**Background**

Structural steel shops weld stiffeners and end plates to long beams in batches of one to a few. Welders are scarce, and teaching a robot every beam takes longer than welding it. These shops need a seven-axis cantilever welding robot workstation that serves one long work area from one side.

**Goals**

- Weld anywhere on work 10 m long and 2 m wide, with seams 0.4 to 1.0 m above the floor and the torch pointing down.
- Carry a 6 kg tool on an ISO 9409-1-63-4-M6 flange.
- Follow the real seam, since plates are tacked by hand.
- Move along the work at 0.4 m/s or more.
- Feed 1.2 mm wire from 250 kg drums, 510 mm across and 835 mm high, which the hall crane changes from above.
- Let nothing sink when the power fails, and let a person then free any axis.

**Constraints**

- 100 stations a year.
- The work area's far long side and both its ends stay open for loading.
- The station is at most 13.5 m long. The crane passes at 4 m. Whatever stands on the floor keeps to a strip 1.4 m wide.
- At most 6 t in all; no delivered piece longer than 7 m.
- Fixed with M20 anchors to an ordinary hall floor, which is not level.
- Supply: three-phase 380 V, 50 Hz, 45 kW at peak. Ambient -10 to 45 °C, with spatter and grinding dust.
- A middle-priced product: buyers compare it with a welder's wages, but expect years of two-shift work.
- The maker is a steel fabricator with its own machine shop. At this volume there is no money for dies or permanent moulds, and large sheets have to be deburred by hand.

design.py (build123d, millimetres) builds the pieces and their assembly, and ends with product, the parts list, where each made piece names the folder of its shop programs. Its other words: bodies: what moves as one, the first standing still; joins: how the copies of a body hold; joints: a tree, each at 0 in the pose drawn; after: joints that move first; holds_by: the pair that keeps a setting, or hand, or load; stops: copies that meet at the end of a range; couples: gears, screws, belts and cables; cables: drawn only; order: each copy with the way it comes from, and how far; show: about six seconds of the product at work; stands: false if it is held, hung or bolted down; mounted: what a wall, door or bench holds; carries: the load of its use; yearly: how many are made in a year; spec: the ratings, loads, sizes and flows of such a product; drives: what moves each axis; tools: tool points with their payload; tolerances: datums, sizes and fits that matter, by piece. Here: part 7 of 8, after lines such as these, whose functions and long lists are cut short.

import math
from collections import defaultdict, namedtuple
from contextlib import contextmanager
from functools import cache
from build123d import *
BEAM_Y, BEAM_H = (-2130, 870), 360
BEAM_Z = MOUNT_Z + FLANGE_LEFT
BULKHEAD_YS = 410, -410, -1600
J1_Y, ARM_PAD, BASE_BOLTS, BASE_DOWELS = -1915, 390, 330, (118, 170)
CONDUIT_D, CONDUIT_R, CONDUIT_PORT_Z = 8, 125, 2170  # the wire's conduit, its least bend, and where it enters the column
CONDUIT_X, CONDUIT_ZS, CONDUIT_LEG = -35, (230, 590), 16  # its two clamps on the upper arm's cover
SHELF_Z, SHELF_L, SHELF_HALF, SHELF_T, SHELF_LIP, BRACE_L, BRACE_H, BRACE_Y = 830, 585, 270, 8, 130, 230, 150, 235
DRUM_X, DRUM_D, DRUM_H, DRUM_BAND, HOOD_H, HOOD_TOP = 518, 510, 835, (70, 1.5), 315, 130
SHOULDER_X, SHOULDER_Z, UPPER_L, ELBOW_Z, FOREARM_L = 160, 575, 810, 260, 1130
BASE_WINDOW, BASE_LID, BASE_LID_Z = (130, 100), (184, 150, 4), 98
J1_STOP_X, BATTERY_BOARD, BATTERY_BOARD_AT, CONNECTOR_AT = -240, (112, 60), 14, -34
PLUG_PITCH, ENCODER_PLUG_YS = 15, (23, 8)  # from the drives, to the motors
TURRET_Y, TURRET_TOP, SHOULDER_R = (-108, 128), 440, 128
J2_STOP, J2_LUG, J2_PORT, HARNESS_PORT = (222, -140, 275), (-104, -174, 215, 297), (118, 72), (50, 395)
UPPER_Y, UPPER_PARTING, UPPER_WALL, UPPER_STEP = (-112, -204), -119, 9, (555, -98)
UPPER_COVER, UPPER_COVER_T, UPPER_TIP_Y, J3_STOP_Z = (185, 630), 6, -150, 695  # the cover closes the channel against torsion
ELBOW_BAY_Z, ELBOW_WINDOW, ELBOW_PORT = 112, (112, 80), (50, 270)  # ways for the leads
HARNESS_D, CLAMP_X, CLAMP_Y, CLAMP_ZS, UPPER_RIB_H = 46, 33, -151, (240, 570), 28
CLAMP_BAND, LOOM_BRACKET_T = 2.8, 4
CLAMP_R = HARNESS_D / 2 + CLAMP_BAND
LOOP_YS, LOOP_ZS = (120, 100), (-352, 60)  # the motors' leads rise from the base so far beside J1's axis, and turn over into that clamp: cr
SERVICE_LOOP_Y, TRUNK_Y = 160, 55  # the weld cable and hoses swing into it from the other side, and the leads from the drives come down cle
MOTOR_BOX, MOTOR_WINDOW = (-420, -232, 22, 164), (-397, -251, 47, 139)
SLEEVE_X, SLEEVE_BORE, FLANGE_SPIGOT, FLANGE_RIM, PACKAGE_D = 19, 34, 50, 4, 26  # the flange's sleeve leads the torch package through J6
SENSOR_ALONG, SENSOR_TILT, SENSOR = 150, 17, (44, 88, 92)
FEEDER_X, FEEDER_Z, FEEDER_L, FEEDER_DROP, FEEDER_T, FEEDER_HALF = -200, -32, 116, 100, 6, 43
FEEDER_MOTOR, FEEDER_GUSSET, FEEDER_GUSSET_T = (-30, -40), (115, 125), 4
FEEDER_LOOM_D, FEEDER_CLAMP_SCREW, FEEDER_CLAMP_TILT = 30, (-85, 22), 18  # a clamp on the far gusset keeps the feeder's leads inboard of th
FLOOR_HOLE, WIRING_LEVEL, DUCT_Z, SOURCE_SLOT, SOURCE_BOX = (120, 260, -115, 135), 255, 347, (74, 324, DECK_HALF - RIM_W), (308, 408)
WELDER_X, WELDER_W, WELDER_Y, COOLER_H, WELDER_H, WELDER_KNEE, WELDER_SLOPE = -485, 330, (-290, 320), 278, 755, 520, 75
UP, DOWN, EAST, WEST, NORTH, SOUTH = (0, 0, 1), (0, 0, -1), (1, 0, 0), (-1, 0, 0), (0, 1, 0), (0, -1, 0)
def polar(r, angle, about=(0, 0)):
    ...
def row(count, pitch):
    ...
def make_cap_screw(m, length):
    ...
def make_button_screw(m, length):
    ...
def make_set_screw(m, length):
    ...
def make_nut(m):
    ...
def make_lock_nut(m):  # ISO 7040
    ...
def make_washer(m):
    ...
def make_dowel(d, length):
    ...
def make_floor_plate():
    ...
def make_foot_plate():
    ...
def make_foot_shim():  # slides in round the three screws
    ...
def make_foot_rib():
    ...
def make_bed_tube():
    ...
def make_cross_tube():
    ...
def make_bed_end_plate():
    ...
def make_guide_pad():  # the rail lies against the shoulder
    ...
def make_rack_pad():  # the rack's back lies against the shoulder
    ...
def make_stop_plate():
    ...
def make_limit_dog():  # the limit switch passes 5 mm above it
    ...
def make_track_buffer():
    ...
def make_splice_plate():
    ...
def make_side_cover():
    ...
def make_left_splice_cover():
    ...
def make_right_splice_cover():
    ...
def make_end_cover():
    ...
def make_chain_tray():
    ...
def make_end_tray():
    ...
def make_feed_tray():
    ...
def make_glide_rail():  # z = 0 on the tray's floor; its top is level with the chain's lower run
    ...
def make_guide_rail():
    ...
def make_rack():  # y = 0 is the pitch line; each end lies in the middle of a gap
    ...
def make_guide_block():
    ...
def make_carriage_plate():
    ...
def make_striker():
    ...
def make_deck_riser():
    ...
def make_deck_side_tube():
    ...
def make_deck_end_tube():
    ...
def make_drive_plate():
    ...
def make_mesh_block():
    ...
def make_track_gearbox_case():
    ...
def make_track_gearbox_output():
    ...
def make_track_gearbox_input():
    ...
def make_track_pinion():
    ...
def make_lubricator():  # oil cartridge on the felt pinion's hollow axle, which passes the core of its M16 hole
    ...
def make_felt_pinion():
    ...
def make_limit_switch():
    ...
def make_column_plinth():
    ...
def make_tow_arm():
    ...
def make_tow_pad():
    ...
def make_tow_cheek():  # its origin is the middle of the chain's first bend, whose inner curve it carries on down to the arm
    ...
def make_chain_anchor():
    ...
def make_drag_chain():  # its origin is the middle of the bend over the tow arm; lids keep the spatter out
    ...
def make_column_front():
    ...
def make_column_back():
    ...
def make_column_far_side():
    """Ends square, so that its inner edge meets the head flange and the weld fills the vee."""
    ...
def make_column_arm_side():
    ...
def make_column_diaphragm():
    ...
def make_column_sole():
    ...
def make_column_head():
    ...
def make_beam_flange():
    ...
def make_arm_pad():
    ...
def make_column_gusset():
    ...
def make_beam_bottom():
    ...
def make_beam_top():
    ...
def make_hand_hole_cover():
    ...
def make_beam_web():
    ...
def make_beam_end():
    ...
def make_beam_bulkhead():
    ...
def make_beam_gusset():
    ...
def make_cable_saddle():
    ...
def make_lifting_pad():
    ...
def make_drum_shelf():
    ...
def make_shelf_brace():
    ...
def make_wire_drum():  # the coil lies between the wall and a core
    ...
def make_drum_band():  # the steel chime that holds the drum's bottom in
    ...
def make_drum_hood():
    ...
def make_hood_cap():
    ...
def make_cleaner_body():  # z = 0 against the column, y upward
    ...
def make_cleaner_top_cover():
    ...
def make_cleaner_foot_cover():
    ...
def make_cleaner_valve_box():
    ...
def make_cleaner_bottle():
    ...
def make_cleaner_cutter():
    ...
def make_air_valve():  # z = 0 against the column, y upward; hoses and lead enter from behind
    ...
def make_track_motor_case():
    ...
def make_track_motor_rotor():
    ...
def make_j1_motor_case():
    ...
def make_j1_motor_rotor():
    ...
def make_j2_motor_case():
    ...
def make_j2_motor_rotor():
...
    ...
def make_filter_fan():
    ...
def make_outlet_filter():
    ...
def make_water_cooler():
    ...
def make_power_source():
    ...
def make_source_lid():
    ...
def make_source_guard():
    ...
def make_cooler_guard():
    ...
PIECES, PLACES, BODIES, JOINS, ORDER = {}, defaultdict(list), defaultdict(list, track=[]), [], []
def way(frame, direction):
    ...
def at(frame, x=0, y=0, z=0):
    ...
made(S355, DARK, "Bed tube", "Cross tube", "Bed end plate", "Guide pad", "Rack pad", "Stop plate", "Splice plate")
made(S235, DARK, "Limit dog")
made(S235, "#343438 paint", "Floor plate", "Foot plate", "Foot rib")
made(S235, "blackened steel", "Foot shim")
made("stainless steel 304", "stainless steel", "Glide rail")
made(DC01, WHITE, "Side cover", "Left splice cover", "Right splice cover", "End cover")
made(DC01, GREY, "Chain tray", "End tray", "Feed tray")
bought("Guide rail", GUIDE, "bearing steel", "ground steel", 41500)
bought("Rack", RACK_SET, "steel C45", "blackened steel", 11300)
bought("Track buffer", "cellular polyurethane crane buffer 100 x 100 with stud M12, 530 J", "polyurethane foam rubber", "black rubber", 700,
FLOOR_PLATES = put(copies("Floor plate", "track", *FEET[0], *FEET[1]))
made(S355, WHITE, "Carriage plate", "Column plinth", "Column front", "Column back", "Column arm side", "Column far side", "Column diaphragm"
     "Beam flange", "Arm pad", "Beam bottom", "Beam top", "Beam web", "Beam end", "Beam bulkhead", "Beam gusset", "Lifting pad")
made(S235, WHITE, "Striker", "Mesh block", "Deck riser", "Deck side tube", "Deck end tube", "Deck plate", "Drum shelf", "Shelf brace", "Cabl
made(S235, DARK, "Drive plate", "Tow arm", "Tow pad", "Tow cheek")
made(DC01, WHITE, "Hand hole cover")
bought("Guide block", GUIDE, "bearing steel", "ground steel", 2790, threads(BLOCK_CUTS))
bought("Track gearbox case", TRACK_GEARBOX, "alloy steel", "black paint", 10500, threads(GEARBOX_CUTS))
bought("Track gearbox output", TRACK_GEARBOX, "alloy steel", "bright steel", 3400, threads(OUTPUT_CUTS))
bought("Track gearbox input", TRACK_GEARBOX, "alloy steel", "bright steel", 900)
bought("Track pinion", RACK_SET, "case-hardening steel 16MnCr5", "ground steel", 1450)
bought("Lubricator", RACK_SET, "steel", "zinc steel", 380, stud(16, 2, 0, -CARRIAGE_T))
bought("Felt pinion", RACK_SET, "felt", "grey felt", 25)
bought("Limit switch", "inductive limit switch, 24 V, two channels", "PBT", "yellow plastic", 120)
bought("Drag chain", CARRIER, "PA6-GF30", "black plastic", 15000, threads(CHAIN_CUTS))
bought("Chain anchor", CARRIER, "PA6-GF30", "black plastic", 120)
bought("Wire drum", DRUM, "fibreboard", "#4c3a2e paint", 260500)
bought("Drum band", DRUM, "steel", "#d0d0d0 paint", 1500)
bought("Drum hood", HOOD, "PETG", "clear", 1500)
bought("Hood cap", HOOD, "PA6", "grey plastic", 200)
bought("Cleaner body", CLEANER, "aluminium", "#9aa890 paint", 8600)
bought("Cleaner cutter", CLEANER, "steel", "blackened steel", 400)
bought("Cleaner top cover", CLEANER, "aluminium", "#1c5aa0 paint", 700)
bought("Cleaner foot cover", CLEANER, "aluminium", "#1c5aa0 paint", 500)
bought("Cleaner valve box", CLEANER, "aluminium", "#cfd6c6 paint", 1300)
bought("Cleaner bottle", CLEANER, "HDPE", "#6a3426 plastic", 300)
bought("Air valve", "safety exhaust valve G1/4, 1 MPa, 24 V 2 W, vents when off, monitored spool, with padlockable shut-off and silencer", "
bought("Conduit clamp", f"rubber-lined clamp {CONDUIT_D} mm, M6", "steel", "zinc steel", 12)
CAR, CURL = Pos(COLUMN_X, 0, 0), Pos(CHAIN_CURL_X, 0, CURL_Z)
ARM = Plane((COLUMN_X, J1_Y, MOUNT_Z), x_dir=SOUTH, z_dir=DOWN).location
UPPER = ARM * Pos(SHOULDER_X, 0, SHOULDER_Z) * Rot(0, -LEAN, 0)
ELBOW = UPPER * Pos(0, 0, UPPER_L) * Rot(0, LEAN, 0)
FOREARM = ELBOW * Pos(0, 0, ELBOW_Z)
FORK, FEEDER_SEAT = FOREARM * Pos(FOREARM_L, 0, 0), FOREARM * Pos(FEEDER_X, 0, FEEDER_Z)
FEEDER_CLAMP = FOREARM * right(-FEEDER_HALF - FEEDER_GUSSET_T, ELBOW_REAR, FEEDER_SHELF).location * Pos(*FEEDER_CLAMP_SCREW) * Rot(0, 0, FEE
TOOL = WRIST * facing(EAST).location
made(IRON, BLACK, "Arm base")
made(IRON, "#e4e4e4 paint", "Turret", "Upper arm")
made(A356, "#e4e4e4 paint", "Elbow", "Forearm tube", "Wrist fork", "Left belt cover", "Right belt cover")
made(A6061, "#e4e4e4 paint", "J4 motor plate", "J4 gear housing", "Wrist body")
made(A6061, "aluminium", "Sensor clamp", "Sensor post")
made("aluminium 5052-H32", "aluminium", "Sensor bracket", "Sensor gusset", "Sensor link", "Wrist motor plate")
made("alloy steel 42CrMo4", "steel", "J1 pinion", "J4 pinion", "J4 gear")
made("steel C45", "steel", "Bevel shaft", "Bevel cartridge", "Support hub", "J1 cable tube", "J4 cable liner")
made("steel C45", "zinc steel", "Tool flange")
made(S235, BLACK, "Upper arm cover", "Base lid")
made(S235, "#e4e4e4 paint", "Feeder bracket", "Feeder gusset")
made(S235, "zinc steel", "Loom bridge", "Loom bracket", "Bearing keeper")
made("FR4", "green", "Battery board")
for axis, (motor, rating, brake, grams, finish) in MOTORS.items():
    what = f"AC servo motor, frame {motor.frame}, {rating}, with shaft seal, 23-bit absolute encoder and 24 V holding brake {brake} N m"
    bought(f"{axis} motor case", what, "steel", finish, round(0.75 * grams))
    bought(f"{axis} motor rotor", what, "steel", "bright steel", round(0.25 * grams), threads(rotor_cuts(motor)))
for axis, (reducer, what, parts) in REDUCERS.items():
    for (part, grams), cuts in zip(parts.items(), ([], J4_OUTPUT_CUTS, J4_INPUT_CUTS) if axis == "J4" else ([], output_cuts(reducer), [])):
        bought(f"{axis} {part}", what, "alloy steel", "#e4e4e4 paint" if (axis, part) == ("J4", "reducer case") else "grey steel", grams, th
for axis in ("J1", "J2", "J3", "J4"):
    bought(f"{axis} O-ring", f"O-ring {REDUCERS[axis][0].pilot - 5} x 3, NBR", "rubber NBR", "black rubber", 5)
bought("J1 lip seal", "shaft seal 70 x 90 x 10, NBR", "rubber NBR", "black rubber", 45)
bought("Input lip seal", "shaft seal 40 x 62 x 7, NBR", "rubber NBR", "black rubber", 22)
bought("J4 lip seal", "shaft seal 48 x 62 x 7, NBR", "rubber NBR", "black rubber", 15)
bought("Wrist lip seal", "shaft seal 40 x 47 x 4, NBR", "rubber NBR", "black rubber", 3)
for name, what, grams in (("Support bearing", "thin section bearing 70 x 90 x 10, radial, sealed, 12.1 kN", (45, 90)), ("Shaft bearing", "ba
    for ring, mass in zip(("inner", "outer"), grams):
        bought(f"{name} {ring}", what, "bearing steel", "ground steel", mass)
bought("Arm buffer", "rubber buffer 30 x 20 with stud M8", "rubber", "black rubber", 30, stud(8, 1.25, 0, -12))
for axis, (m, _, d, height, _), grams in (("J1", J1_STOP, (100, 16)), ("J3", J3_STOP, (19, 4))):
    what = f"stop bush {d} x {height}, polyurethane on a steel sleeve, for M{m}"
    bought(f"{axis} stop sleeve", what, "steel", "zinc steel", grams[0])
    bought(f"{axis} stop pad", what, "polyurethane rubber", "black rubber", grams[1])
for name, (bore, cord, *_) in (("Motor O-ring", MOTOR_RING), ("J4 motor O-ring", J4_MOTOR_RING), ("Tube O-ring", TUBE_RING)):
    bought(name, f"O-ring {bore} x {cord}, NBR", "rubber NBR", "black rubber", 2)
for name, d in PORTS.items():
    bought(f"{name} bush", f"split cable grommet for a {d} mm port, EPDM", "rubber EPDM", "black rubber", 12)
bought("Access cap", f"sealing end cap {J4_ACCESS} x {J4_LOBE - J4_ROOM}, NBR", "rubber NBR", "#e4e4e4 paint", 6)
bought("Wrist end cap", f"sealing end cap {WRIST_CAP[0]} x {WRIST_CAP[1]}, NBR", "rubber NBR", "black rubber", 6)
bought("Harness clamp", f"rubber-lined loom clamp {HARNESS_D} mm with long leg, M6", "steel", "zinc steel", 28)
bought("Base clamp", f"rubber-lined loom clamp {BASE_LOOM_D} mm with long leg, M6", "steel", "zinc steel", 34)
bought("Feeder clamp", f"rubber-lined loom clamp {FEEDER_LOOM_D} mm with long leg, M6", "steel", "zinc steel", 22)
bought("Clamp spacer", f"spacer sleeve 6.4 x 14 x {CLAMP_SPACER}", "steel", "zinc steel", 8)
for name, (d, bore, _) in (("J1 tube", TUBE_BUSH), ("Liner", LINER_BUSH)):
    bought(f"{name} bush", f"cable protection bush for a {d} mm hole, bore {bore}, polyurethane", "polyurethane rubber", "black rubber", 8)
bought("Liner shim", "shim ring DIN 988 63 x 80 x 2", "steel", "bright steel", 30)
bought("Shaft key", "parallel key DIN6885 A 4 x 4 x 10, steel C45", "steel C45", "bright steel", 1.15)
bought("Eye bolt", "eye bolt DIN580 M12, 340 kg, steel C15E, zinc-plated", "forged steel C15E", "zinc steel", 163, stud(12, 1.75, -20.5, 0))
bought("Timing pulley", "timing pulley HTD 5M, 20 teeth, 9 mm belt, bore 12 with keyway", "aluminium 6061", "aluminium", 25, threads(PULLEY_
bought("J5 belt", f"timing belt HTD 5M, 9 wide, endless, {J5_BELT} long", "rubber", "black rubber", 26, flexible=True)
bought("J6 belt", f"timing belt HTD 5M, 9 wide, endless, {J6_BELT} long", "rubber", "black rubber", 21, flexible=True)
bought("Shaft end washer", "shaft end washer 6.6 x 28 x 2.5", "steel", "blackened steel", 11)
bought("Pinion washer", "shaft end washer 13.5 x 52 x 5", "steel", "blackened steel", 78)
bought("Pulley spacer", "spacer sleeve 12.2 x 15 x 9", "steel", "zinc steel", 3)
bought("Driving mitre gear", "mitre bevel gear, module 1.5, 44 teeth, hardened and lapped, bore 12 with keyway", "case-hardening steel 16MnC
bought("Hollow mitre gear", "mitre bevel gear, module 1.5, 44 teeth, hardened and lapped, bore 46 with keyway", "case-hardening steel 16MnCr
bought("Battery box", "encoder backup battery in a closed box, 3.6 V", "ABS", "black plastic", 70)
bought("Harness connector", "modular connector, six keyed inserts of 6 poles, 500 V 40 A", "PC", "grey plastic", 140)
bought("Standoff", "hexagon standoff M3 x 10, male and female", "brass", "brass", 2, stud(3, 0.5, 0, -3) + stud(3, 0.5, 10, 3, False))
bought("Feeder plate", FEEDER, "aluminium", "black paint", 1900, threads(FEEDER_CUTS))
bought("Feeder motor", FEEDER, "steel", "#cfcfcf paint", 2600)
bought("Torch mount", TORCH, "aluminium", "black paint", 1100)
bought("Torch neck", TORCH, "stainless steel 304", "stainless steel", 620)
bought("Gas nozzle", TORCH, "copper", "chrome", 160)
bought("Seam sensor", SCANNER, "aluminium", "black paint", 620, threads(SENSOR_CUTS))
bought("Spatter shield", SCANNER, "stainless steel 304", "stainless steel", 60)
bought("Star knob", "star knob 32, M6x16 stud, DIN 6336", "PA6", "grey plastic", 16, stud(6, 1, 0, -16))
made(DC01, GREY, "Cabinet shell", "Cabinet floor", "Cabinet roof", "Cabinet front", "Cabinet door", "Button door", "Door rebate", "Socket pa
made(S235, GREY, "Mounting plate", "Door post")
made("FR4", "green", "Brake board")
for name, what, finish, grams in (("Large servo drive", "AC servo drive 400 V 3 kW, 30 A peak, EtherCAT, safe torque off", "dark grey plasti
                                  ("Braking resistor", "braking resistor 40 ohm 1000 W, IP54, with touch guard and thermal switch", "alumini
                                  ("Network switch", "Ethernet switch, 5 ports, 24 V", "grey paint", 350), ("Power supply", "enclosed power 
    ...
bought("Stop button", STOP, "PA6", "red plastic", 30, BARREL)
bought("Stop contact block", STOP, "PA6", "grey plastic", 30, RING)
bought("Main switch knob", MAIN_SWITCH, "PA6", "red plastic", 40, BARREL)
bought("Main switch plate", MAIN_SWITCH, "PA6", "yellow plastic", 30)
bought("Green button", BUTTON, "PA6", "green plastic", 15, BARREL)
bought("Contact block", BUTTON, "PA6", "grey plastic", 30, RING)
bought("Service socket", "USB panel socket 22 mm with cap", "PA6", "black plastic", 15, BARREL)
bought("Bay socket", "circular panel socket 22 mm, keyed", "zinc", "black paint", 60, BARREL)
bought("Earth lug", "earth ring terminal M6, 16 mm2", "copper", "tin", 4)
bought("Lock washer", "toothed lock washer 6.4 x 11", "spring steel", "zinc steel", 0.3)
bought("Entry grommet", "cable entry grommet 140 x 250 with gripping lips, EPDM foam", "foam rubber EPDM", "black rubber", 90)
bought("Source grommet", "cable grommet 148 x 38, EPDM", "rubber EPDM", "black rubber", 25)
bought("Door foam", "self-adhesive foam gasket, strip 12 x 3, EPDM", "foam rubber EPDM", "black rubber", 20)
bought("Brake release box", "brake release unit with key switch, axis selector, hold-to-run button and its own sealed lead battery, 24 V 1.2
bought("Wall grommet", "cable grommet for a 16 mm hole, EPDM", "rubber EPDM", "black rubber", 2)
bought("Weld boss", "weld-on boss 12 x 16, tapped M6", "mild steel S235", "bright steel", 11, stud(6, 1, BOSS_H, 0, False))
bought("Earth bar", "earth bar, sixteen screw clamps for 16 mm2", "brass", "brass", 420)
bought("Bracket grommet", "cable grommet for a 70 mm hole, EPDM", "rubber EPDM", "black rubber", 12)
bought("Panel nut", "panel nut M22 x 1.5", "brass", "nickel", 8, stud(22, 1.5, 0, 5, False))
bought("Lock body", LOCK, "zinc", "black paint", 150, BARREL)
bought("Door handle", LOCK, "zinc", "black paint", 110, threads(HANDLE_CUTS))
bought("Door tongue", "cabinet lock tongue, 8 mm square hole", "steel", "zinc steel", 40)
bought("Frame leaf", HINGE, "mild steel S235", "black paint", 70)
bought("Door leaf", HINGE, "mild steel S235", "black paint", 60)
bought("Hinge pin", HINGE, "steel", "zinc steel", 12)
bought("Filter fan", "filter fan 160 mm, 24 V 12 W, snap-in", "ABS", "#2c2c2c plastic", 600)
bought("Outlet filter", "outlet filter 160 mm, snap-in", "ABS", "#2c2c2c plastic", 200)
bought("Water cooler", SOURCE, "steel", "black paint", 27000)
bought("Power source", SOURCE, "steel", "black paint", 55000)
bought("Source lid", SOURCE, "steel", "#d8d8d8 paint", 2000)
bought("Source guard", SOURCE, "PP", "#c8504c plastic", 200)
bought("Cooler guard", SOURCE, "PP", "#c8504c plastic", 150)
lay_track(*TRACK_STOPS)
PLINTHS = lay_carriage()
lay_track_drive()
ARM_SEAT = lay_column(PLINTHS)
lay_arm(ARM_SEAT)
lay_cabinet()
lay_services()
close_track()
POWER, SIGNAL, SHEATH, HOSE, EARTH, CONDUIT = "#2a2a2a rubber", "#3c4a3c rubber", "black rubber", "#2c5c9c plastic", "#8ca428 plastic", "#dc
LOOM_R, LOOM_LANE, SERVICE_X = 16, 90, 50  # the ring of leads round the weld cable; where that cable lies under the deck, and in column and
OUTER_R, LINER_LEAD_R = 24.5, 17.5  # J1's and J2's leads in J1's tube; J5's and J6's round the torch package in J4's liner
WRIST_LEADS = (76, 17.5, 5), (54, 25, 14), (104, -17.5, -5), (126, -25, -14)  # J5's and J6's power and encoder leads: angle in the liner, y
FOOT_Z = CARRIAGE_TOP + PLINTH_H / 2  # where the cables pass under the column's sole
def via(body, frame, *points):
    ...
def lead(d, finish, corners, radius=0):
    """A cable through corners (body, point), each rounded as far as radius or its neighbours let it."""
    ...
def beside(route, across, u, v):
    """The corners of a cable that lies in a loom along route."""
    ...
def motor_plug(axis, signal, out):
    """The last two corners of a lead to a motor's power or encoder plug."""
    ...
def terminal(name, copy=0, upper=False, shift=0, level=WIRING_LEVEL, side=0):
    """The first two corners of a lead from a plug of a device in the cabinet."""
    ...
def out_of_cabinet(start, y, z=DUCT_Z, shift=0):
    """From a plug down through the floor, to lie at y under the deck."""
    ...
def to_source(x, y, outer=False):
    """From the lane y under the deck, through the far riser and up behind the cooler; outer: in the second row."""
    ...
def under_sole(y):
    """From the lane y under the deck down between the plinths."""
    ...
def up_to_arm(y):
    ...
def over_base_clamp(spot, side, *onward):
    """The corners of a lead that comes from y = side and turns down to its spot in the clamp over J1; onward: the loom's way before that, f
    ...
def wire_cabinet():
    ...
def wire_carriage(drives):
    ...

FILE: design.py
def wire_arm(drives):
    lid = ARM * LID_PLANE.location
    reach = lambda r: polar(r, math.degrees(math.atan2(SHOULDER_Z - HARNESS_PORT[1], SHOULDER_X - HARNESS_PORT[0])), HARNESS_PORT)
    dress = (via("carriage", ARM, (0, 0, 100), (0, 0, 112)) + via("turret", ARM, (0, 0, 315), (HARNESS_PORT[0], -5, HARNESS_PORT[1]), (HARNESS_PORT[0], -235, HARNESS_PORT[1]), (reach(130)[0], -250, reach(130)[1]))
             + via("upper arm", UPPER, (0, -250, 40), (0, CLAMP_Y - CLAMP_R, 140), (0, CLAMP_Y - CLAMP_R, UPPER_L - 130)) + via("elbow", ELBOW, (34, -207, 70), (42, -205, 95)))
    forward = way(ARM, EAST)
    strand = lambda r, angle: beside(dress, forward, *polar(r, angle))[1:]
    angles = {"J3": (40, 69), "J4": (97, 122), "J5": (147, 173), "J6": (198, 223)}
    for k, axis in enumerate(("J1", "J2", "J3", "J4", "J5", "J6")):
        for signal in (False, True):
            d, finish, n = (6 if k < 3 else 5, SIGNAL, 2 * k + 1) if signal else (9 if k < 3 else 8, POWER, 2 * k)
            u, v = row(6, 11)[k], 11 * signal - 5.5
            height, depth = (BATTERY_BOARD_AT - sum(ENCODER_PLUG_YS) / 2, 11.6) if signal else (CONNECTOR_AT, 30)
            across, apart = row(6, PLUG_PITCH)[k], (ENCODER_PLUG_YS[0] - ENCODER_PLUG_YS[1]) / 2
            plug = lambda shift: via("carriage", lid, (across, height + shift, -depth), (across, height + shift, -100))
            trunk = beside(via("carriage", CAR, (WELDER_X, -95, DUCT_Z)) + up_to_arm(-95), NORTH, u, v)
            foot = (ARM.inverse() * Pos(trunk[-1][1])).position
            fan = via("carriage", ARM, (foot.X, foot.Y, 12 + 12 * signal), (-170, foot.Y, 12 + 12 * signal))
            lead(d, finish, out_of_cabinet(terminal(*drives[axis], False, -14 * signal), u - 95, DUCT_Z + v, v) + trunk[1:-1] + fan + plug(-apart)[::-1], 60)
            spot = polar(OUTER_R, {"J1": (250, 275), "J2": (80, 55)}[axis][signal]) if k < 2 else polar(LOOM_R, angles[axis][signal])
            crest, root = (-y if axis == "J1" else y for y in LOOP_YS)
            start = plug(apart) + over_base_clamp(spot, crest, (0, root, LOOP_ZS[1]), (-170, root / 2, LOOP_ZS[1]))
            if axis == "J1":
                rest = via("turret", ARM, (*spot, 305), (-35 - 12 * signal, -125 + 12 * signal, 320)) + motor_plug(axis, signal, 65)
            elif axis == "J2":
                port = J2_PORT[0] - 7 + 14 * signal
                rest = via("turret", ARM, (*spot, 320), (port, J2_PORT[1], RECESS_TOP - 65), (port, J2_PORT[1] + 4, RECESS_TOP + 30), (port + 15, TURRET_Y[1] + 5, RECESS_TOP + 8)) + motor_plug(axis, signal, 40 + 20 * signal)
            elif k < 4:
                x, z = polar(9, 90 * n, ELBOW_WINDOW)
                rest = strand(LOOM_R, angles[axis][signal])[1:-1] + via("elbow", ELBOW, (x, -140, z), (x, 50 + 20 * signal, z))
                rest += via("elbow", ELBOW, (70, 120 + 30 * signal, 140)) + motor_plug(axis, signal, 50 + 15 * signal) if axis == "J3" else motor_plug(axis, signal, 45 - 10 * signal)
            else:
                angle, wide, lane = WRIST_LEADS[n - 8]
                (y, z), port, socket = polar(LINER_LEAD_R, angle), polar(6, 90 * n, ELBOW_PORT), motor_plug(axis, signal, 0)[1]
                rest = strand(LOOM_R, angles[axis][signal])[1:-1] + via("elbow", ELBOW, (port[0], -130, port[1]), (port[0], -18, port[1]), (125, y, ELBOW_Z + z), (150, y, ELBOW_Z + z))
                end, back, low, high = (FORK.inverse() * Pos(socket[1])).position, MOTOR_BOX[0] + 18, MOTOR_BOX[2] + 11.5, MOTOR_BOX[3] - 14
                inside = [(back - 6, lane, low), (end.X, end.Y, low)] if axis == "J5" else [(back, lane, low - 3), (back, lane, high), (end.X, end.Y, high)]  # J6's pass behind and over J5's motor
                rest += via("forearm", FORK, (-790, y, z), (-740, wide, z), (-520, wide, z), (MOTOR_BOX[0] - 50, lane, inside[0][2]), *inside) + [socket]
            lead(d, finish, start + rest)
    lift = FEEDER_LOOM_D / 2 + CLAMP_BAND
    to_feeder = dress[:-1] + via("elbow", ELBOW, (24, -205, 212)) + via("elbow", FEEDER_CLAMP, (0, 85, lift), (0, -75, lift), (0, -75, -FEEDER_HALF - FEEDER_GUSSET_T))
    for d, finish, x, lane, angle, packed in ((18, SHEATH, 52, LOOM_LANE, None, (6, 130)), (8, HOSE, 10, 66, 249, (11, 227)), (8, HOSE, 22, 76, 280, (11, 270)), (8, HOSE, 42, 104, 312, (11, 313)),
                                              (8, SIGNAL, 54, 114, 343, (11, 356)), (6, SIGNAL, 64, 123, 10, (12, 33))):  # packed: radius and angle in the feeder's clamp
        spot, out, start = (0, 0) if angle is None else polar(LOOM_R, angle), lane - LOOM_LANE, to_source(x, lane, angle is not None)[::-1]
        high = BEAM_Z + BEAM_H / 2 + 10 + out
        trunk = under_sole(lane)[1:] + via("carriage", CAR, (SERVICE_X, lane, FOOT_Z), (SERVICE_X, lane, high), (SERVICE_X, BULKHEAD_YS[-1], high)) + over_base_clamp(spot, -SERVICE_LOOP_Y)
        lead(d, finish, start + trunk + beside(to_feeder, forward, *spot)[2:-3] + beside(to_feeder, forward, *polar(*packed))[-3:])
    # The wire's conduit goes with the loom through column, beam and J1. It crosses J2 and J3 near their axes, where it twists, and is clamped along the upper arm between them.
    # It comes in to the feeder round the end of the elbow, where the upper arm never passes.
    cap, level, lane, lying = SHELF_Z + SHELF_T + DRUM_H + HOOD_H + 24, BEAM_Z + BEAM_H / 2 + 60, SERVICE_X / 2, UPPER_Y[1] - UPPER_COVER_T - CLAMP_BAND - CONDUIT_D / 2
    inlet, wide, loop = -FEEDER_L / 2 - 22, -2 * CONDUIT_R, 2 * CONDUIT_R + 2
    lead(CONDUIT_D, CONDUIT, via("carriage", CAR, (DRUM_X, 0, cap), (DRUM_X, 0, CONDUIT_PORT_Z), (lane, 0, CONDUIT_PORT_Z), (lane, 0, level), (lane, J1_Y + OUTER_R, level)) + via("carriage", ARM, (-OUTER_R, 0, 60))
         + via("turret", ARM, (-OUTER_R, 0, TURRET_TOP), (-OUTER_R, -300, TURRET_TOP - 20)) + via("upper arm", UPPER, (-60, -300, 30), (CONDUIT_X, lying, CONDUIT_ZS[0] - 50), (CONDUIT_X, lying, CONDUIT_ZS[1] + 50), (CONDUIT_X, wide - 20, UPPER_L - 30))
         + via("elbow", FEEDER_SEAT, (-FEEDER_X, wide, -40), (-FEEDER_X, -70, loop), (inlet - CONDUIT_R - 5, -40, loop), (inlet - CONDUIT_R - 5, 0, 0), (inlet, 0, 0)), CONDUIT_R)
    # The package lies in a wave, which gives it the 100 mm that it needs to bow out of the wrist's slot when J5 bends.
    lead(PACKAGE_D, SHEATH, via("elbow", FEEDER_SEAT, (FEEDER_L / 2 + 28, 0, 0), (FEEDER_L / 2 + 52, 0, 0)) + via("elbow", FOREARM, (40, 0, 0), (120, 0, 0)) + via("forearm", FORK, (-700, 0, 0), (-610, 0, 60), (-270, 0, -115))
         + via("forearm", TOOL, (0, 0, -180)) + via("wrist", TOOL, (0, 0, SLEEVE_X)) + via("tool", TOOL, (0, 0, 230)), 100)
    lead(5, SHEATH, via("tool", TOOL, (0, 33, 150), (0, 85, 150), (-30, 112, 170), (-30, 145, 250)) + via("tool", TOOL * SENSOR_FRAME, (0, 8, -90), (0, 8, -SENSOR[2] / 2 - 14)))
    lead(3, SHEATH, via("carriage", lid, (0, 14, BASE_LID[2]), (0, 14, -10)))


DRIVES = wire_cabinet()
wire_carriage(DRIVES)
wire_arm(DRIVES)


if __name__ == "__main__":
    assembly = Compound(children=[
        *[place * make_floor_plate() for place in PLACES["Floor plate"]],  # Floor plate
        *[place * make_bed_tube() for place in PLACES["Bed tube"]],  # Bed tube
        *[place * make_cross_tube() for place in PLACES["Cross tube"]],  # Cross tube
        *[place * make_bed_end_plate() for place in PLACES["Bed end plate"]],  # Bed end plate
        *[place * make_guide_pad() for place in PLACES["Guide pad"]],  # Guide pad
        *[place * make_rack_pad() for place in PLACES["Rack pad"]],  # Rack pad
        *[place * make_stop_plate() for place in PLACES["Stop plate"]],  # Stop plate
        *[place * make_limit_dog() for place in PLACES["Limit dog"]],  # Limit dog
        *[place * make_foot_plate() for place in PLACES["Foot plate"]],  # Foot plate
        *[place * make_foot_rib() for place in PLACES["Foot rib"]],  # Foot rib
        *[place * make_set_screw(16, 40) for place in PLACES["Set screw M16x40"]],  # Set screw M16x40
        *[place * make_foot_shim() for place in PLACES["Foot shim"]],  # Foot shim
        *[place * make_nut(16) for place in PLACES["Nut M16"]],  # Nut M16
        *[place * make_cap_screw(16, 30) for place in PLACES["Cap screw M16x30"]],  # Cap screw M16x30
        *[place * make_weld_boss() for place in PLACES["Weld boss"]],  # Weld boss
        *[place * make_lock_washer() for place in PLACES["Lock washer"]],  # Lock washer
        *[place * make_earth_lug() for place in PLACES["Earth lug"]],  # Earth lug
        *[place * make_cap_screw(6, 12) for place in PLACES["Cap screw M6x12"]],  # Cap screw M6x12
        *[place * make_cap_screw(16, 60) for place in PLACES["Cap screw M16x60"]],  # Cap screw M16x60
        *[place * make_dowel(16, 40) for place in PLACES["Dowel 16x40"]],  # Dowel 16x40
        *[place * make_splice_plate() for place in PLACES["Splice plate"]],  # Splice plate
        *[place * make_cap_screw(10, 30) for place in PLACES["Cap screw M10x30"]],  # Cap screw M10x30
        *[place * make_chain_tray() for place in PLACES["Chain tray"]],  # Chain tray
        *[place * make_button_screw(5, 8) for place in PLACES["Button screw M5x8 with thread lock"]],  # Button screw M5x8 with thread lock
        *[place * make_end_tray() for place in PLACES["End tray"]],  # End tray
        *[place * make_feed_tray() for place in PLACES["Feed tray"]],  # Feed tray
        *[place * make_glide_rail() for place in PLACES["Glide rail"]],  # Glide rail
        *[place * make_button_screw(5, 6) for place in PLACES["Button screw M5x6 with thread lock"]],  # Button screw M5x6 with thread lock
        *[place * make_guide_rail() for place in PLACES["Guide rail"]],  # Guide rail
        *[place * make_cap_screw(12, 40) for place in PLACES["Cap screw M12x40"]],  # Cap screw M12x40
        *[place * make_rack() for place in PLACES["Rack"]],  # Rack
        *[place * make_cap_screw(8, 35) for place in PLACES["Cap screw M8x35"]],  # Cap screw M8x35
        *[place * make_track_buffer() for place in PLACES["Track buffer"]],  # Track buffer
        *[place * make_guide_block() for place in PLACES["Guide block"]],  # Guide block
        *[place * make_carriage_plate() for place in PLACES["Carriage plate"]],  # Carriage plate
        *[place * make_striker() for place in PLACES["Striker"]],  # Striker
        *[place * make_deck_riser() for place in PLACES["Deck riser"]],  # Deck riser
        *[place * make_mesh_block() for place in PLACES["Mesh block"]],  # Mesh block
        *[place * make_column_plinth() for place in PLACES["Column plinth"]],  # Column plinth
        *[place * make_lubricator() for place in PLACES["Lubricator"]],  # Lubricator
        *[place * make_felt_pinion() for place in PLACES["Felt pinion"]],  # Felt pinion
        *[place * make_limit_switch() for place in PLACES["Limit switch"]],  # Limit switch
        *[place * make_cap_screw(5, 30) for place in PLACES["Cap screw M5x30"]],  # Cap screw M5x30
        *[place * make_tow_arm() for place in PLACES["Tow arm"]],  # Tow arm
        *[place * make_tow_pad() for place in PLACES["Tow pad"]],  # Tow pad
        *[place * make_tow_cheek() for place in PLACES["Tow cheek"]],  # Tow cheek
        *[place * make_cap_screw(10, 25) for place in PLACES["Cap screw M10x25 with thread lock"]],  # Cap screw M10x25 with thread lock
        *[place * make_cap_screw(12, 30) for place in PLACES["Cap screw M12x30"]],  # Cap screw M12x30
        *[place * make_deck_plate() for place in PLACES["Deck plate"]],  # Deck plate
        *[place * make_deck_end_tube() for place in PLACES["Deck end tube"]],  # Deck end tube
        *[place * make_deck_side_tube() for place in PLACES["Deck side tube"]],  # Deck side tube
        *[place * make_cap_screw(8, 20) for place in PLACES["Cap screw M8x20 with thread lock"]],  # Cap screw M8x20 with thread lock
        *[place * make_drive_plate() for place in PLACES["Drive plate"]],  # Drive plate
        *[place * make_track_gearbox_case() for place in PLACES["Track gearbox case"]],  # Track gearbox case
        *[place * make_track_gearbox_output() for place in PLACES["Track gearbox output"]],  # Track gearbox output
        *[place * make_track_gearbox_input() for place in PLACES["Track gearbox input"]],  # Track gearbox input
        *[place * make_track_pinion() for place in PLACES["Track pinion"]],  # Track pinion
        *[place * make_pinion_washer() for place in PLACES["Pinion washer"]],  # Pinion washer
        *[place * make_cap_screw(12, 30) for place in PLACES["Cap screw M12x30 with thread lock"]],  # Cap screw M12x30 with thread lock
        *[place * make_set_screw(12, 50) for place in PLACES["Set screw M12x50"]],  # Set screw M12x50
        *[place * make_nut(12) for place in PLACES["Nut M12"]],  # Nut M12
        *[place * make_washer(12) for place in PLACES["Washer M12"]],  # Washer M12
        *[place * make_cap_screw(12, 45) for place in PLACES["Cap screw M12x45"]],  # Cap screw M12x45
        *[place * make_track_motor_case() for place in PLACES["Track motor case"]],  # Track motor case
        *[place * make_track_motor_rotor() for place in PLACES["Track motor rotor"]],  # Track motor rotor
        *[place * make_cap_screw(12, 35) for place in PLACES["Cap screw M12x35"]],  # Cap screw M12x35
        *[place * make_column_back() for place in PLACES["Column back"]],  # Column back
        *[place * make_column_arm_side() for place in PLACES["Column arm side"]],  # Column arm side
        *[place * make_column_far_side() for place in PLACES["Column far side"]],  # Column far side
        *[place * make_column_diaphragm() for place in PLACES["Column diaphragm"]],  # Column diaphragm
        *[place * make_column_front() for place in PLACES["Column front"]],  # Column front
        *[place * make_column_sole() for place in PLACES["Column sole"]],  # Column sole
        *[place * make_column_head() for place in PLACES["Column head"]],  # Column head
        *[place * make_column_gusset() for place in PLACES["Column gusset"]],  # Column gusset
        *[place * make_drum_shelf() for place in PLACES["Drum shelf"]],  # Drum shelf
        *[place * make_shelf_brace() for place in PLACES["Shelf brace"]],  # Shelf brace
        *[place * make_cap_screw(20, 50) for place in PLACES["Cap screw M20x50"]],  # Cap screw M20x50
        *[place * make_dowel(12, 40) for place in PLACES["Dowel 12x40"]],  # Dowel 12x40
        *[place * make_conduit_bush() for place in PLACES["Conduit bush"]],  # Conduit bush
        *[place * make_beam_bottom() for place in PLACES["Beam bottom"]],  # Beam bottom
        *[place * make_beam_web() for place in PLACES["Beam web"]],  # Beam web
        *[place * make_beam_bulkhead() for place in PLACES["Beam bulkhead"]],  # Beam bulkhead
        *[place * make_cable_saddle() for place in PLACES["Cable saddle"]],  # Cable saddle
        *[place * make_beam_end() for place in PLACES["Beam end"]],  # Beam end
        *[place * make_beam_top() for place in PLACES["Beam top"]],  # Beam top
        *[place * make_beam_flange() for place in PLACES["Beam flange"]],  # Beam flange
        *[place * make_arm_pad() for place in PLACES["Arm pad"]],  # Arm pad
        *[place * make_beam_gusset() for place in PLACES["Beam gusset"]],  # Beam gusset
        *[place * make_lifting_pad() for place in PLACES["Lifting pad"]],  # Lifting pad
        *[place * make_cap_screw(16, 45) for place in PLACES["Cap screw M16x45"]],  # Cap screw M16x45
        *[place * make_hand_hole_cover() for place in PLACES["Hand hole cover"]],  # Hand hole cover
        *[place * make_button_screw(6, 12) for place in PLACES["Button screw M6x12"]],  # Button screw M6x12
        *[place * make_dowel(10, 32) for place in PLACES["Dowel 10x32"]],  # Dowel 10x32
        *[place * make_turret() for place in PLACES["Turret"]],  # Turret
        *[place * make_set_screw(8, 10) for place in PLACES["Set screw M8x10 with thread lock"]],  # Set screw M8x10 with thread lock
        *[place * make_harness_bush() for place in PLACES["Harness bush"]],  # Harness bush
        *[place * make_turret_bush() for place in PLACES["Turret bush"]],  # Turret bush
        *[place * make_j1_lip_seal() for place in PLACES["J1 lip seal"]],  # J1 lip seal
        *[place * make_j1_reducer_case() for place in PLACES["J1 reducer case"]],  # J1 reducer case
        *[place * make_j1_reducer_carrier() for place in PLACES["J1 reducer carrier"]],  # J1 reducer carrier
        *[place * make_j1_centre_gear() for place in PLACES["J1 centre gear"]],  # J1 centre gear
        *[place * make_j1_o_ring() for place in PLACES["J1 O-ring"]],  # J1 O-ring
        *[place * make_cap_screw(10, 40) for place in PLACES["Cap screw M10x40 with thread lock"]],  # Cap screw M10x40 with thread lock
        *[place * make_arm_base() for place in PLACES["Arm base"]],  # Arm base
        *[place * make_tube_o_ring() for place in PLACES["Tube O-ring"]],  # Tube O-ring
        *[place * make_j1_cable_tube() for place in PLACES["J1 cable tube"]],  # J1 cable tube
        *[place * make_j1_stop_sleeve() for place in PLACES["J1 stop sleeve"]],  # J1 stop sleeve
        *[place * make_j1_stop_pad() for place in PLACES["J1 stop pad"]],  # J1 stop pad
        *[place * make_cap_screw(16, 35) for place in PLACES["Cap screw M16x35 with thread lock"]],  # Cap screw M16x35 with thread lock
        *[place * make_j1_tube_bush() for place in PLACES["J1 tube bush"]],  # J1 tube bush
        *[place * make_loom_bridge() for place in PLACES["Loom bridge"]],  # Loom bridge
        *[place * make_base_clamp() for place in PLACES["Base clamp"]],  # Base clamp
        *[place * make_cap_screw(6, 12) for place in PLACES["Cap screw M6x12 with thread lock"]],  # Cap screw M6x12 with thread lock
        *[place * make_loom_bracket() for place in PLACES["Loom bracket"]],  # Loom bracket
        *[place * make_clamp_spacer() for place in PLACES["Clamp spacer"]],  # Clamp spacer
        *[place * make_harness_clamp() for place in PLACES["Harness clamp"]],  # Harness clamp
        *[place * make_cap_screw(6, 14) for place in PLACES["Cap screw M6x14 with thread lock"]],  # Cap screw M6x14 with thread lock
        *[place * make_base_lid() for place in PLACES["Base lid"]],  # Base lid
        *[place * make_standoff() for place in PLACES["Standoff"]],  # Standoff
        *[place * make_battery_board() for place in PLACES["Battery board"]],  # Battery board
        *[place * make_cap_screw(3, 6) for place in PLACES["Cap screw M3x6"]],  # Cap screw M3x6
        *[place * make_harness_connector() for place in PLACES["Harness connector"]],  # Harness connector
        *[place * make_cap_screw(4, 8) for place in PLACES["Cap screw M4x8"]],  # Cap screw M4x8
        *[place * make_battery_box() for place in PLACES["Battery box"]],  # Battery box
        *[place * make_cap_screw(6, 16) for place in PLACES["Cap screw M6x16"]],  # Cap screw M6x16
        *[place * make_motor_o_ring() for place in PLACES["Motor O-ring"]],  # Motor O-ring
        *[place * make_j1_motor_case() for place in PLACES["J1 motor case"]],  # J1 motor case
        *[place * make_j1_motor_rotor() for place in PLACES["J1 motor rotor"]],  # J1 motor rotor
        *[place * make_j1_pinion() for place in PLACES["J1 pinion"]],  # J1 pinion
        *[place * make_shaft_end_washer() for place in PLACES["Shaft end washer"]],  # Shaft end washer
        *[place * make_button_screw(6, 16) for place in PLACES["Button screw M6x16 with thread lock"]],  # Button screw M6x16 with thread lock
        *[place * make_cap_screw(8, 25) for place in PLACES["Cap screw M8x25"]],  # Cap screw M8x25
        *[place * make_eye_bolt() for place in PLACES["Eye bolt"]],  # Eye bolt
        *[place * make_arm_buffer() for place in PLACES["Arm buffer"]],  # Arm buffer
        *[place * make_input_lip_seal() for place in PLACES["Input lip seal"]],  # Input lip seal
        *[place * make_j2_reducer_case() for place in PLACES["J2 reducer case"]],  # J2 reducer case
        *[place * make_j2_reducer_output() for place in PLACES["J2 reducer output"]],  # J2 reducer output
        *[place * make_j2_o_ring() for place in PLACES["J2 O-ring"]],  # J2 O-ring
        *[place * make_cap_screw(10, 45) for place in PLACES["Cap screw M10x45"]],  # Cap screw M10x45
        *[place * make_j2_motor_case() for place in PLACES["J2 motor case"]],  # J2 motor case
        *[place * make_j2_motor_rotor() for place in PLACES["J2 motor rotor"]],  # J2 motor rotor
        *[place * make_j2_input_gear() for place in PLACES["J2 input gear"]],  # J2 input gear
        *[place * make_cap_screw(6, 25) for place in PLACES["Cap screw M6x25 with thread lock"]],  # Cap screw M6x25 with thread lock
        *[place * make_upper_arm() for place in PLACES["Upper arm"]],  # Upper arm
        *[place * make_j3_stop_sleeve() for place in PLACES["J3 stop sleeve"]],  # J3 stop sleeve
        *[place * make_j3_stop_pad() for place in PLACES["J3 stop pad"]],  # J3 stop pad
        *[place * make_cap_screw(12, 35) for place in PLACES["Cap screw M12x35 with thread lock"]],  # Cap screw M12x35 with thread lock
        *[place * make_elbow() for place in PLACES["Elbow"]],  # Elbow
        *[place * make_elbow_bush() for place in PLACES["Elbow bush"]],  # Elbow bush
        *[place * make_wrist_lead_bush() for place in PLACES["Wrist lead bush"]],  # Wrist lead bush
        *[place * make_j3_reducer_case() for place in PLACES["J3 reducer case"]],  # J3 reducer case
        *[place * make_j3_reducer_output() for place in PLACES["J3 reducer output"]],  # J3 reducer output
        *[place * make_j3_o_ring() for place in PLACES["J3 O-ring"]],  # J3 O-ring
        *[place * make_cap_screw(6, 35) for place in PLACES["Cap screw M6x35"]],  # Cap screw M6x35
        *[place * make_j3_motor_case() for place in PLACES["J3 motor case"]],  # J3 motor case
        *[place * make_j3_motor_rotor() for place in PLACES["J3 motor rotor"]],  # J3 motor rotor
        *[place * make_j3_input_gear() for place in PLACES["J3 input gear"]],  # J3 input gear
        *[place * make_j4_motor_plate() for place in PLACES["J4 motor plate"]],  # J4 motor plate
        *[place * make_j4_lip_seal() for place in PLACES["J4 lip seal"]],  # J4 lip seal
        *[place * make_liner_bush() for place in PLACES["Liner bush"]],  # Liner bush
        *[place * make_j4_motor_o_ring() for place in PLACES["J4 motor O-ring"]],  # J4 motor O-ring
        *[place * make_j4_motor_case() for place in PLACES["J4 motor case"]],  # J4 motor case
        *[place * make_j4_motor_rotor() for place in PLACES["J4 motor rotor"]],  # J4 motor rotor
        *[place * make_cap_screw(5, 20) for place in PLACES["Cap screw M5x20 with thread lock"]],  # Cap screw M5x20 with thread lock
        *[place * make_j4_pinion() for place in PLACES["J4 pinion"]],  # J4 pinion
        *[place * make_dowel(6, 32) for place in PLACES["Dowel 6x32"]],  # Dowel 6x32
        *[place * make_j4_gear_housing() for place in PLACES["J4 gear housing"]],  # J4 gear housing
        *[place * make_access_cap() for place in PLACES["Access cap"]],  # Access cap
        *[place * make_cap_screw(6, 40) for place in PLACES["Cap screw M6x40 with thread lock"]],  # Cap screw M6x40 with thread lock
        *[place * make_cap_screw(6, 50) for place in PLACES["Cap screw M6x50"]],  # Cap screw M6x50
        *[place * make_j4_reducer_case() for place in PLACES["J4 reducer case"]],  # J4 reducer case
        *[place * make_j4_reducer_output() for place in PLACES["J4 reducer output"]],  # J4 reducer output
        *[place * make_j4_reducer_input() for place in PLACES["J4 reducer input"]],  # J4 reducer input
        *[place * make_j4_o_ring() for place in PLACES["J4 O-ring"]],  # J4 O-ring
        *[place * make_j4_gear() for place in PLACES["J4 gear"]],  # J4 gear
        *[place * make_cap_screw(4, 12) for place in PLACES["Cap screw M4x12 with thread lock"]],  # Cap screw M4x12 with thread lock
        *[place * make_cap_screw(10, 40) for place in PLACES["Cap screw M10x40"]],  # Cap screw M10x40
        *[place * make_upper_arm_cover() for place in PLACES["Upper arm cover"]],  # Upper arm cover
        *[place * make_button_screw(8, 20) for place in PLACES["Button screw M8x20 with thread lock"]],  # Button screw M8x20 with thread lock
        *[place * make_conduit_clamp() for place in PLACES["Conduit clamp"]],  # Conduit clamp
        *[place * make_cap_screw(6, 8) for place in PLACES["Cap screw M6x8 with thread lock"]],  # Cap screw M6x8 with thread lock
        *[place * make_liner_shim() for place in PLACES["Liner shim"]],  # Liner shim
        *[place * make_j4_cable_liner() for place in PLACES["J4 cable liner"]],  # J4 cable liner
        *[place * make_forearm_tube() for place in PLACES["Forearm tube"]],  # Forearm tube
        *[place * make_cap_screw(5, 20) for place in PLACES["Cap screw M5x20"]],  # Cap screw M5x20
        *[place * make_feeder_bracket() for place in PLACES["Feeder bracket"]],  # Feeder bracket
        *[place * make_feeder_gusset() for place in PLACES["Feeder gusset"]],  # Feeder gusset
        *[place * make_cap_screw(5, 16) for place in PLACES["Cap screw M5x16 with thread lock"]],  # Cap screw M5x16 with thread lock
        *[place * make_bracket_grommet() for place in PLACES["Bracket grommet"]],  # Bracket grommet
        *[place * make_feeder_plate() for place in PLACES["Feeder plate"]],  # Feeder plate
        *[place * make_feeder_motor() for place in PLACES["Feeder motor"]],  # Feeder motor
        *[place * make_feeder_clamp() for place in PLACES["Feeder clamp"]],  # Feeder clamp
        *[place * make_wrist_fork() for place in PLACES["Wrist fork"]],  # Wrist fork
        *[place * make_wrist_body() for place in PLACES["Wrist body"]],  # Wrist body
        *[place * make_j5_reducer_case() for place in PLACES["J5 reducer case"]],  # J5 reducer case
        *[place * make_j5_reducer_output() for place in PLACES["J5 reducer output"]],  # J5 reducer output
        *[place * make_j5_reducer_input() for place in PLACES["J5 reducer input"]],  # J5 reducer input
        *[place * make_cap_screw(4, 14) for place in PLACES["Cap screw M4x14"]],  # Cap screw M4x14
        *[place * make_wrist_end_cap() for place in PLACES["Wrist end cap"]],  # Wrist end cap
        *[place * make_wrist_lip_seal() for place in PLACES["Wrist lip seal"]],  # Wrist lip seal
        *[place * make_bevel_shaft() for place in PLACES["Bevel shaft"]],  # Bevel shaft

        *[place * make_shaft_bearing_inner() for place in PLACES["Shaft bearing inner"]],  # Shaft bearing inner
        *[place * make_shaft_bearing_outer() for place in PLACES["Shaft bearing outer"]],  # Shaft bearing outer
        *[place * make_bevel_cartridge() for place in PLACES["Bevel cartridge"]],  # Bevel cartridge
        *[place * make_shaft_key() for place in PLACES["Shaft key"]],  # Shaft key
        *[place * make_driving_mitre_gear() for place in PLACES["Driving mitre gear"]],  # Driving mitre gear
        *[place * make_set_screw(4, 6) for place in PLACES["Set screw M4x6 with thread lock"]],  # Set screw M4x6 with thread lock
        *[place * make_button_screw(3, 10) for place in PLACES["Button screw M3x10 with thread lock"]],  # Button screw M3x10 with thread lock
        *[place * make_support_hub() for place in PLACES["Support hub"]],  # Support hub
        *[place * make_support_bearing_inner() for place in PLACES["Support bearing inner"]],  # Support bearing inner
        *[place * make_support_bearing_outer() for place in PLACES["Support bearing outer"]],  # Support bearing outer
        *[place * make_bearing_keeper() for place in PLACES["Bearing keeper"]],  # Bearing keeper
        *[place * make_cap_screw(4, 20) for place in PLACES["Cap screw M4x20 with thread lock"]],  # Cap screw M4x20 with thread lock
        *[place * make_j6_reducer_case() for place in PLACES["J6 reducer case"]],  # J6 reducer case
        *[place * make_j6_reducer_output() for place in PLACES["J6 reducer output"]],  # J6 reducer output
        *[place * make_j6_reducer_input() for place in PLACES["J6 reducer input"]],  # J6 reducer input
        *[place * make_hollow_mitre_gear() for place in PLACES["Hollow mitre gear"]],  # Hollow mitre gear
        *[place * make_cap_screw(4, 20) for place in PLACES["Cap screw M4x20"]],  # Cap screw M4x20
        *[place * make_tool_flange() for place in PLACES["Tool flange"]],  # Tool flange
        *[place * make_cap_screw(4, 16) for place in PLACES["Cap screw M4x16"]],  # Cap screw M4x16
        *[place * make_dowel(6, 24) for place in PLACES["Dowel 6x24"]],  # Dowel 6x24
        *[place * make_pulley_spacer() for place in PLACES["Pulley spacer"]],  # Pulley spacer
        *[place * make_timing_pulley() for place in PLACES["Timing pulley"]],  # Timing pulley
        *[place * make_set_screw(4, 5) for place in PLACES["Set screw M4x5 with thread lock"]],  # Set screw M4x5 with thread lock
        *[place * make_wrist_motor_plate() for place in PLACES["Wrist motor plate"]],  # Wrist motor plate
        *[place * make_wrist_motor_case() for place in PLACES["Wrist motor case"]],  # Wrist motor case
        *[place * make_wrist_motor_rotor() for place in PLACES["Wrist motor rotor"]],  # Wrist motor rotor
        *[place * make_cap_screw(4, 12) for place in PLACES["Cap screw M4x12"]],  # Cap screw M4x12
        *[place * make_washer(5) for place in PLACES["Washer M5"]],  # Washer M5
        *[place * make_cap_screw(5, 16) for place in PLACES["Cap screw M5x16"]],  # Cap screw M5x16
        *[place * make_j5_belt() for place in PLACES["J5 belt"]],  # J5 belt
        *[place * make_right_belt_cover() for place in PLACES["Right belt cover"]],  # Right belt cover
        *[place * make_cap_screw(4, 35) for place in PLACES["Cap screw M4x35"]],  # Cap screw M4x35
        *[place * make_j6_belt() for place in PLACES["J6 belt"]],  # J6 belt
        *[place * make_left_belt_cover() for place in PLACES["Left belt cover"]],  # Left belt cover
        *[place * make_dowel(6, 16) for place in PLACES["Dowel 6x16"]],  # Dowel 6x16
        *[place * make_cap_screw(6, 30) for place in PLACES["Cap screw M6x30"]],  # Cap screw M6x30
        *[place * make_cap_screw(20, 50) for place in PLACES["Cap screw M20x50 with thread lock"]],  # Cap screw M20x50 with thread lock
        *[place * make_sensor_bracket() for place in PLACES["Sensor bracket"]],  # Sensor bracket
        *[place * make_sensor_gusset() for place in PLACES["Sensor gusset"]],  # Sensor gusset
        *[place * make_sensor_clamp() for place in PLACES["Sensor clamp"]],  # Sensor clamp
        *[place * make_torch_mount() for place in PLACES["Torch mount"]],  # Torch mount
        *[place * make_torch_neck() for place in PLACES["Torch neck"]],  # Torch neck
        *[place * make_gas_nozzle() for place in PLACES["Gas nozzle"]],  # Gas nozzle
        *[place * make_cap_screw(6, 30) for place in PLACES["Cap screw M6x30 with thread lock"]],  # Cap screw M6x30 with thread lock
        *[place * make_sensor_post() for place in PLACES["Sensor post"]],  # Sensor post
        *[place * make_sensor_link() for place in PLACES["Sensor link"]],  # Sensor link
        *[place * make_seam_sensor() for place in PLACES["Seam sensor"]],  # Seam sensor
        *[place * make_spatter_shield() for place in PLACES["Spatter shield"]],  # Spatter shield
        *[place * make_cap_screw(5, 12) for place in PLACES["Cap screw M5x12 with thread lock"]],  # Cap screw M5x12 with thread lock
        *[place * make_star_knob() for place in PLACES["Star knob"]],  # Star knob
        *[place * make_cabinet_shell() for place in PLACES["Cabinet shell"]],  # Cabinet shell
        *[place * make_cabinet_floor() for place in PLACES["Cabinet floor"]],  # Cabinet floor
        *[place * make_mounting_plate() for place in PLACES["Mounting plate"]],  # Mounting plate
        *[place * make_socket_panel() for place in PLACES["Socket panel"]],  # Socket panel
        *[place * make_door_post() for place in PLACES["Door post"]],  # Door post
        *[place * make_door_rebate() for place in PLACES["Door rebate"]],  # Door rebate
        *[place * make_cabinet_front() for place in PLACES["Cabinet front"]],  # Cabinet front
        *[place * make_frame_leaf() for place in PLACES["Frame leaf"]],  # Frame leaf
        *[place * make_cabinet_roof() for place in PLACES["Cabinet roof"]],  # Cabinet roof
        *[place * make_cap_screw(8, 12) for place in PLACES["Cap screw M8x12 with thread lock"]],  # Cap screw M8x12 with thread lock
        *[place * make_bay_socket() for place in PLACES["Bay socket"]],  # Bay socket
        *[place * make_panel_nut() for place in PLACES["Panel nut"]],  # Panel nut
        *[place * make_large_servo_drive() for place in PLACES["Large servo drive"]],  # Large servo drive
        *[place * make_cap_screw(5, 8) for place in PLACES["Cap screw M5x8 with thread lock"]],  # Cap screw M5x8 with thread lock
        *[place * make_small_servo_drive() for place in PLACES["Small servo drive"]],  # Small servo drive
        *[place * make_industrial_pc() for place in PLACES["Industrial PC"]],  # Industrial PC
        *[place * make_io_module() for place in PLACES["IO module"]],  # IO module
        *[place * make_network_switch() for place in PLACES["Network switch"]],  # Network switch
        *[place * make_safety_controller() for place in PLACES["Safety controller"]],  # Safety controller
        *[place * make_power_supply() for place in PLACES["Power supply"]],  # Power supply
        *[place * make_contactor() for place in PLACES["Contactor"]],  # Contactor
        *[place * make_main_breaker() for place in PLACES["Main breaker"]],  # Main breaker
        *[place * make_mains_filter() for place in PLACES["Mains filter"]],  # Mains filter
        *[place * make_mains_terminals() for place in PLACES["Mains terminals"]],  # Mains terminals
        *[place * make_control_terminals() for place in PLACES["Control terminals"]],  # Control terminals
        *[place * make_drive_breaker() for place in PLACES["Drive breaker"]],  # Drive breaker
        *[place * make_branch_breaker() for place in PLACES["Branch breaker"]],  # Branch breaker
        *[place * make_source_breaker() for place in PLACES["Source breaker"]],  # Source breaker
        *[place * make_control_breaker() for place in PLACES["Control breaker"]],  # Control breaker
        *[place * make_brake_board() for place in PLACES["Brake board"]],  # Brake board
        *[place * make_entry_grommet() for place in PLACES["Entry grommet"]],  # Entry grommet
        *[place * make_source_grommet() for place in PLACES["Source grommet"]],  # Source grommet
        *[place * make_earth_bar() for place in PLACES["Earth bar"]],  # Earth bar
        *[place * make_door_foam() for place in PLACES["Door foam"]],  # Door foam
        *[place * make_button_door() for place in PLACES["Button door"]],  # Button door
        *[place * make_door_leaf() for place in PLACES["Door leaf"]],  # Door leaf
        *[place * make_main_switch_plate() for place in PLACES["Main switch plate"]],  # Main switch plate
        *[place * make_main_switch_knob() for place in PLACES["Main switch knob"]],  # Main switch knob
        *[place * make_stop_button() for place in PLACES["Stop button"]],  # Stop button
        *[place * make_stop_contact_block() for place in PLACES["Stop contact block"]],  # Stop contact block
        *[place * make_green_button() for place in PLACES["Green button"]],  # Green button
        *[place * make_contact_block() for place in PLACES["Contact block"]],  # Contact block
        *[place * make_service_socket() for place in PLACES["Service socket"]],  # Service socket
        *[place * make_cabinet_door() for place in PLACES["Cabinet door"]],  # Cabinet door
        *[place * make_lock_body() for place in PLACES["Lock body"]],  # Lock body
        *[place * make_door_handle() for place in PLACES["Door handle"]],  # Door handle
        *[place * make_door_tongue() for place in PLACES["Door tongue"]],  # Door tongue
        *[place * make_button_screw(6, 12) for place in PLACES["Button screw M6x12 with thread lock"]],  # Button screw M6x12 with thread lock
        *[place * make_hinge_pin() for place in PLACES["Hinge pin"]],  # Hinge pin
        *[place * make_filter_fan() for place in PLACES["Filter fan"]],  # Filter fan
        *[place * make_outlet_filter() for place in PLACES["Outlet filter"]],  # Outlet filter
        *[place * make_wall_grommet() for place in PLACES["Wall grommet"]],  # Wall grommet
        *[place * make_braking_resistor() for place in PLACES["Braking resistor"]],  # Braking resistor
        *[place * make_brake_release_box() for place in PLACES["Brake release box"]],  # Brake release box
        *[place * make_water_cooler() for place in PLACES["Water cooler"]],  # Water cooler
        *[place * make_power_source() for place in PLACES["Power source"]],  # Power source
        *[place * make_source_lid() for place in PLACES["Source lid"]],  # Source lid
        *[place * make_source_guard() for place in PLACES["Source guard"]],  # Source guard
        *[place * make_cooler_guard() for place in PLACES["Cooler guard"]],  # Cooler guard
        *[place * make_drag_chain() for place in PLACES["Drag chain"]],  # Drag chain
        *[place * make_chain_anchor() for place in PLACES["Chain anchor"]],  # Chain anchor
        *[place * make_cap_screw(8, 20) for place in PLACES["Cap screw M8x20"]],  # Cap screw M8x20
        *[place * make_lock_nut(8) for place in PLACES["Lock nut M8"]],  # Lock nut M8
        *[place * make_wire_drum() for place in PLACES["Wire drum"]],  # Wire drum
        *[place * make_drum_band() for place in PLACES["Drum band"]],  # Drum band
        *[place * make_drum_hood() for place in PLACES["Drum hood"]],  # Drum hood
        *[place * make_hood_cap() for place in PLACES["Hood cap"]],  # Hood cap
        *[place * make_cleaner_body() for place in PLACES["Cleaner body"]],  # Cleaner body
        *[place * make_cleaner_top_cover() for place in PLACES["Cleaner top cover"]],  # Cleaner top cover
        *[place * make_cleaner_foot_cover() for place in PLACES["Cleaner foot cover"]],  # Cleaner foot cover
        *[place * make_cleaner_valve_box() for place in PLACES["Cleaner valve box"]],  # Cleaner valve box
        *[place * make_cleaner_bottle() for place in PLACES["Cleaner bottle"]],  # Cleaner bottle
        *[place * make_cleaner_cutter() for place in PLACES["Cleaner cutter"]],  # Cleaner cutter
        *[place * make_air_valve() for place in PLACES["Air valve"]],  # Air valve
        *[place * make_cap_screw(6, 16) for place in PLACES["Cap screw M6x16 with thread lock"]],  # Cap screw M6x16 with thread lock
        *[place * make_side_cover() for place in PLACES["Side cover"]],  # Side cover
        *[place * make_left_splice_cover() for place in PLACES["Left splice cover"]],  # Left splice cover
        *[place * make_right_splice_cover() for place in PLACES["Right splice cover"]],  # Right splice cover
        *[place * make_end_cover() for place in PLACES["End cover"]],  # End cover
    ])

def hinge(name, on, moves, frame, axis, span=None):
    return {"name": name, "type": "hinge", "on": on, "moves": moves, "at": at(frame), "axis": way(frame, axis), **({"range": span} if span else {})}


def drive(joint, motor, copy, rated, peak, speed, **more):
    return {"joint": joint, "by": [f"{motor} motor case-{copy}", f"{motor} motor rotor-{copy}"], "rated": rated, "peak": peak, "speed": speed, "brake": True, **more}


def couple(follows, driver, between, **more):
    return {"follows": follows, "drive": driver, "between": [name if name[-1].isdigit() and "-" in name else name + "-1" for name in between], **more}


product = {
    "name": "Seven-axis cantilever welding robot workstation",
    "yearly": 100,
    "pieces": PIECES,
    "bodies": BODIES,
    "joins": JOINS,
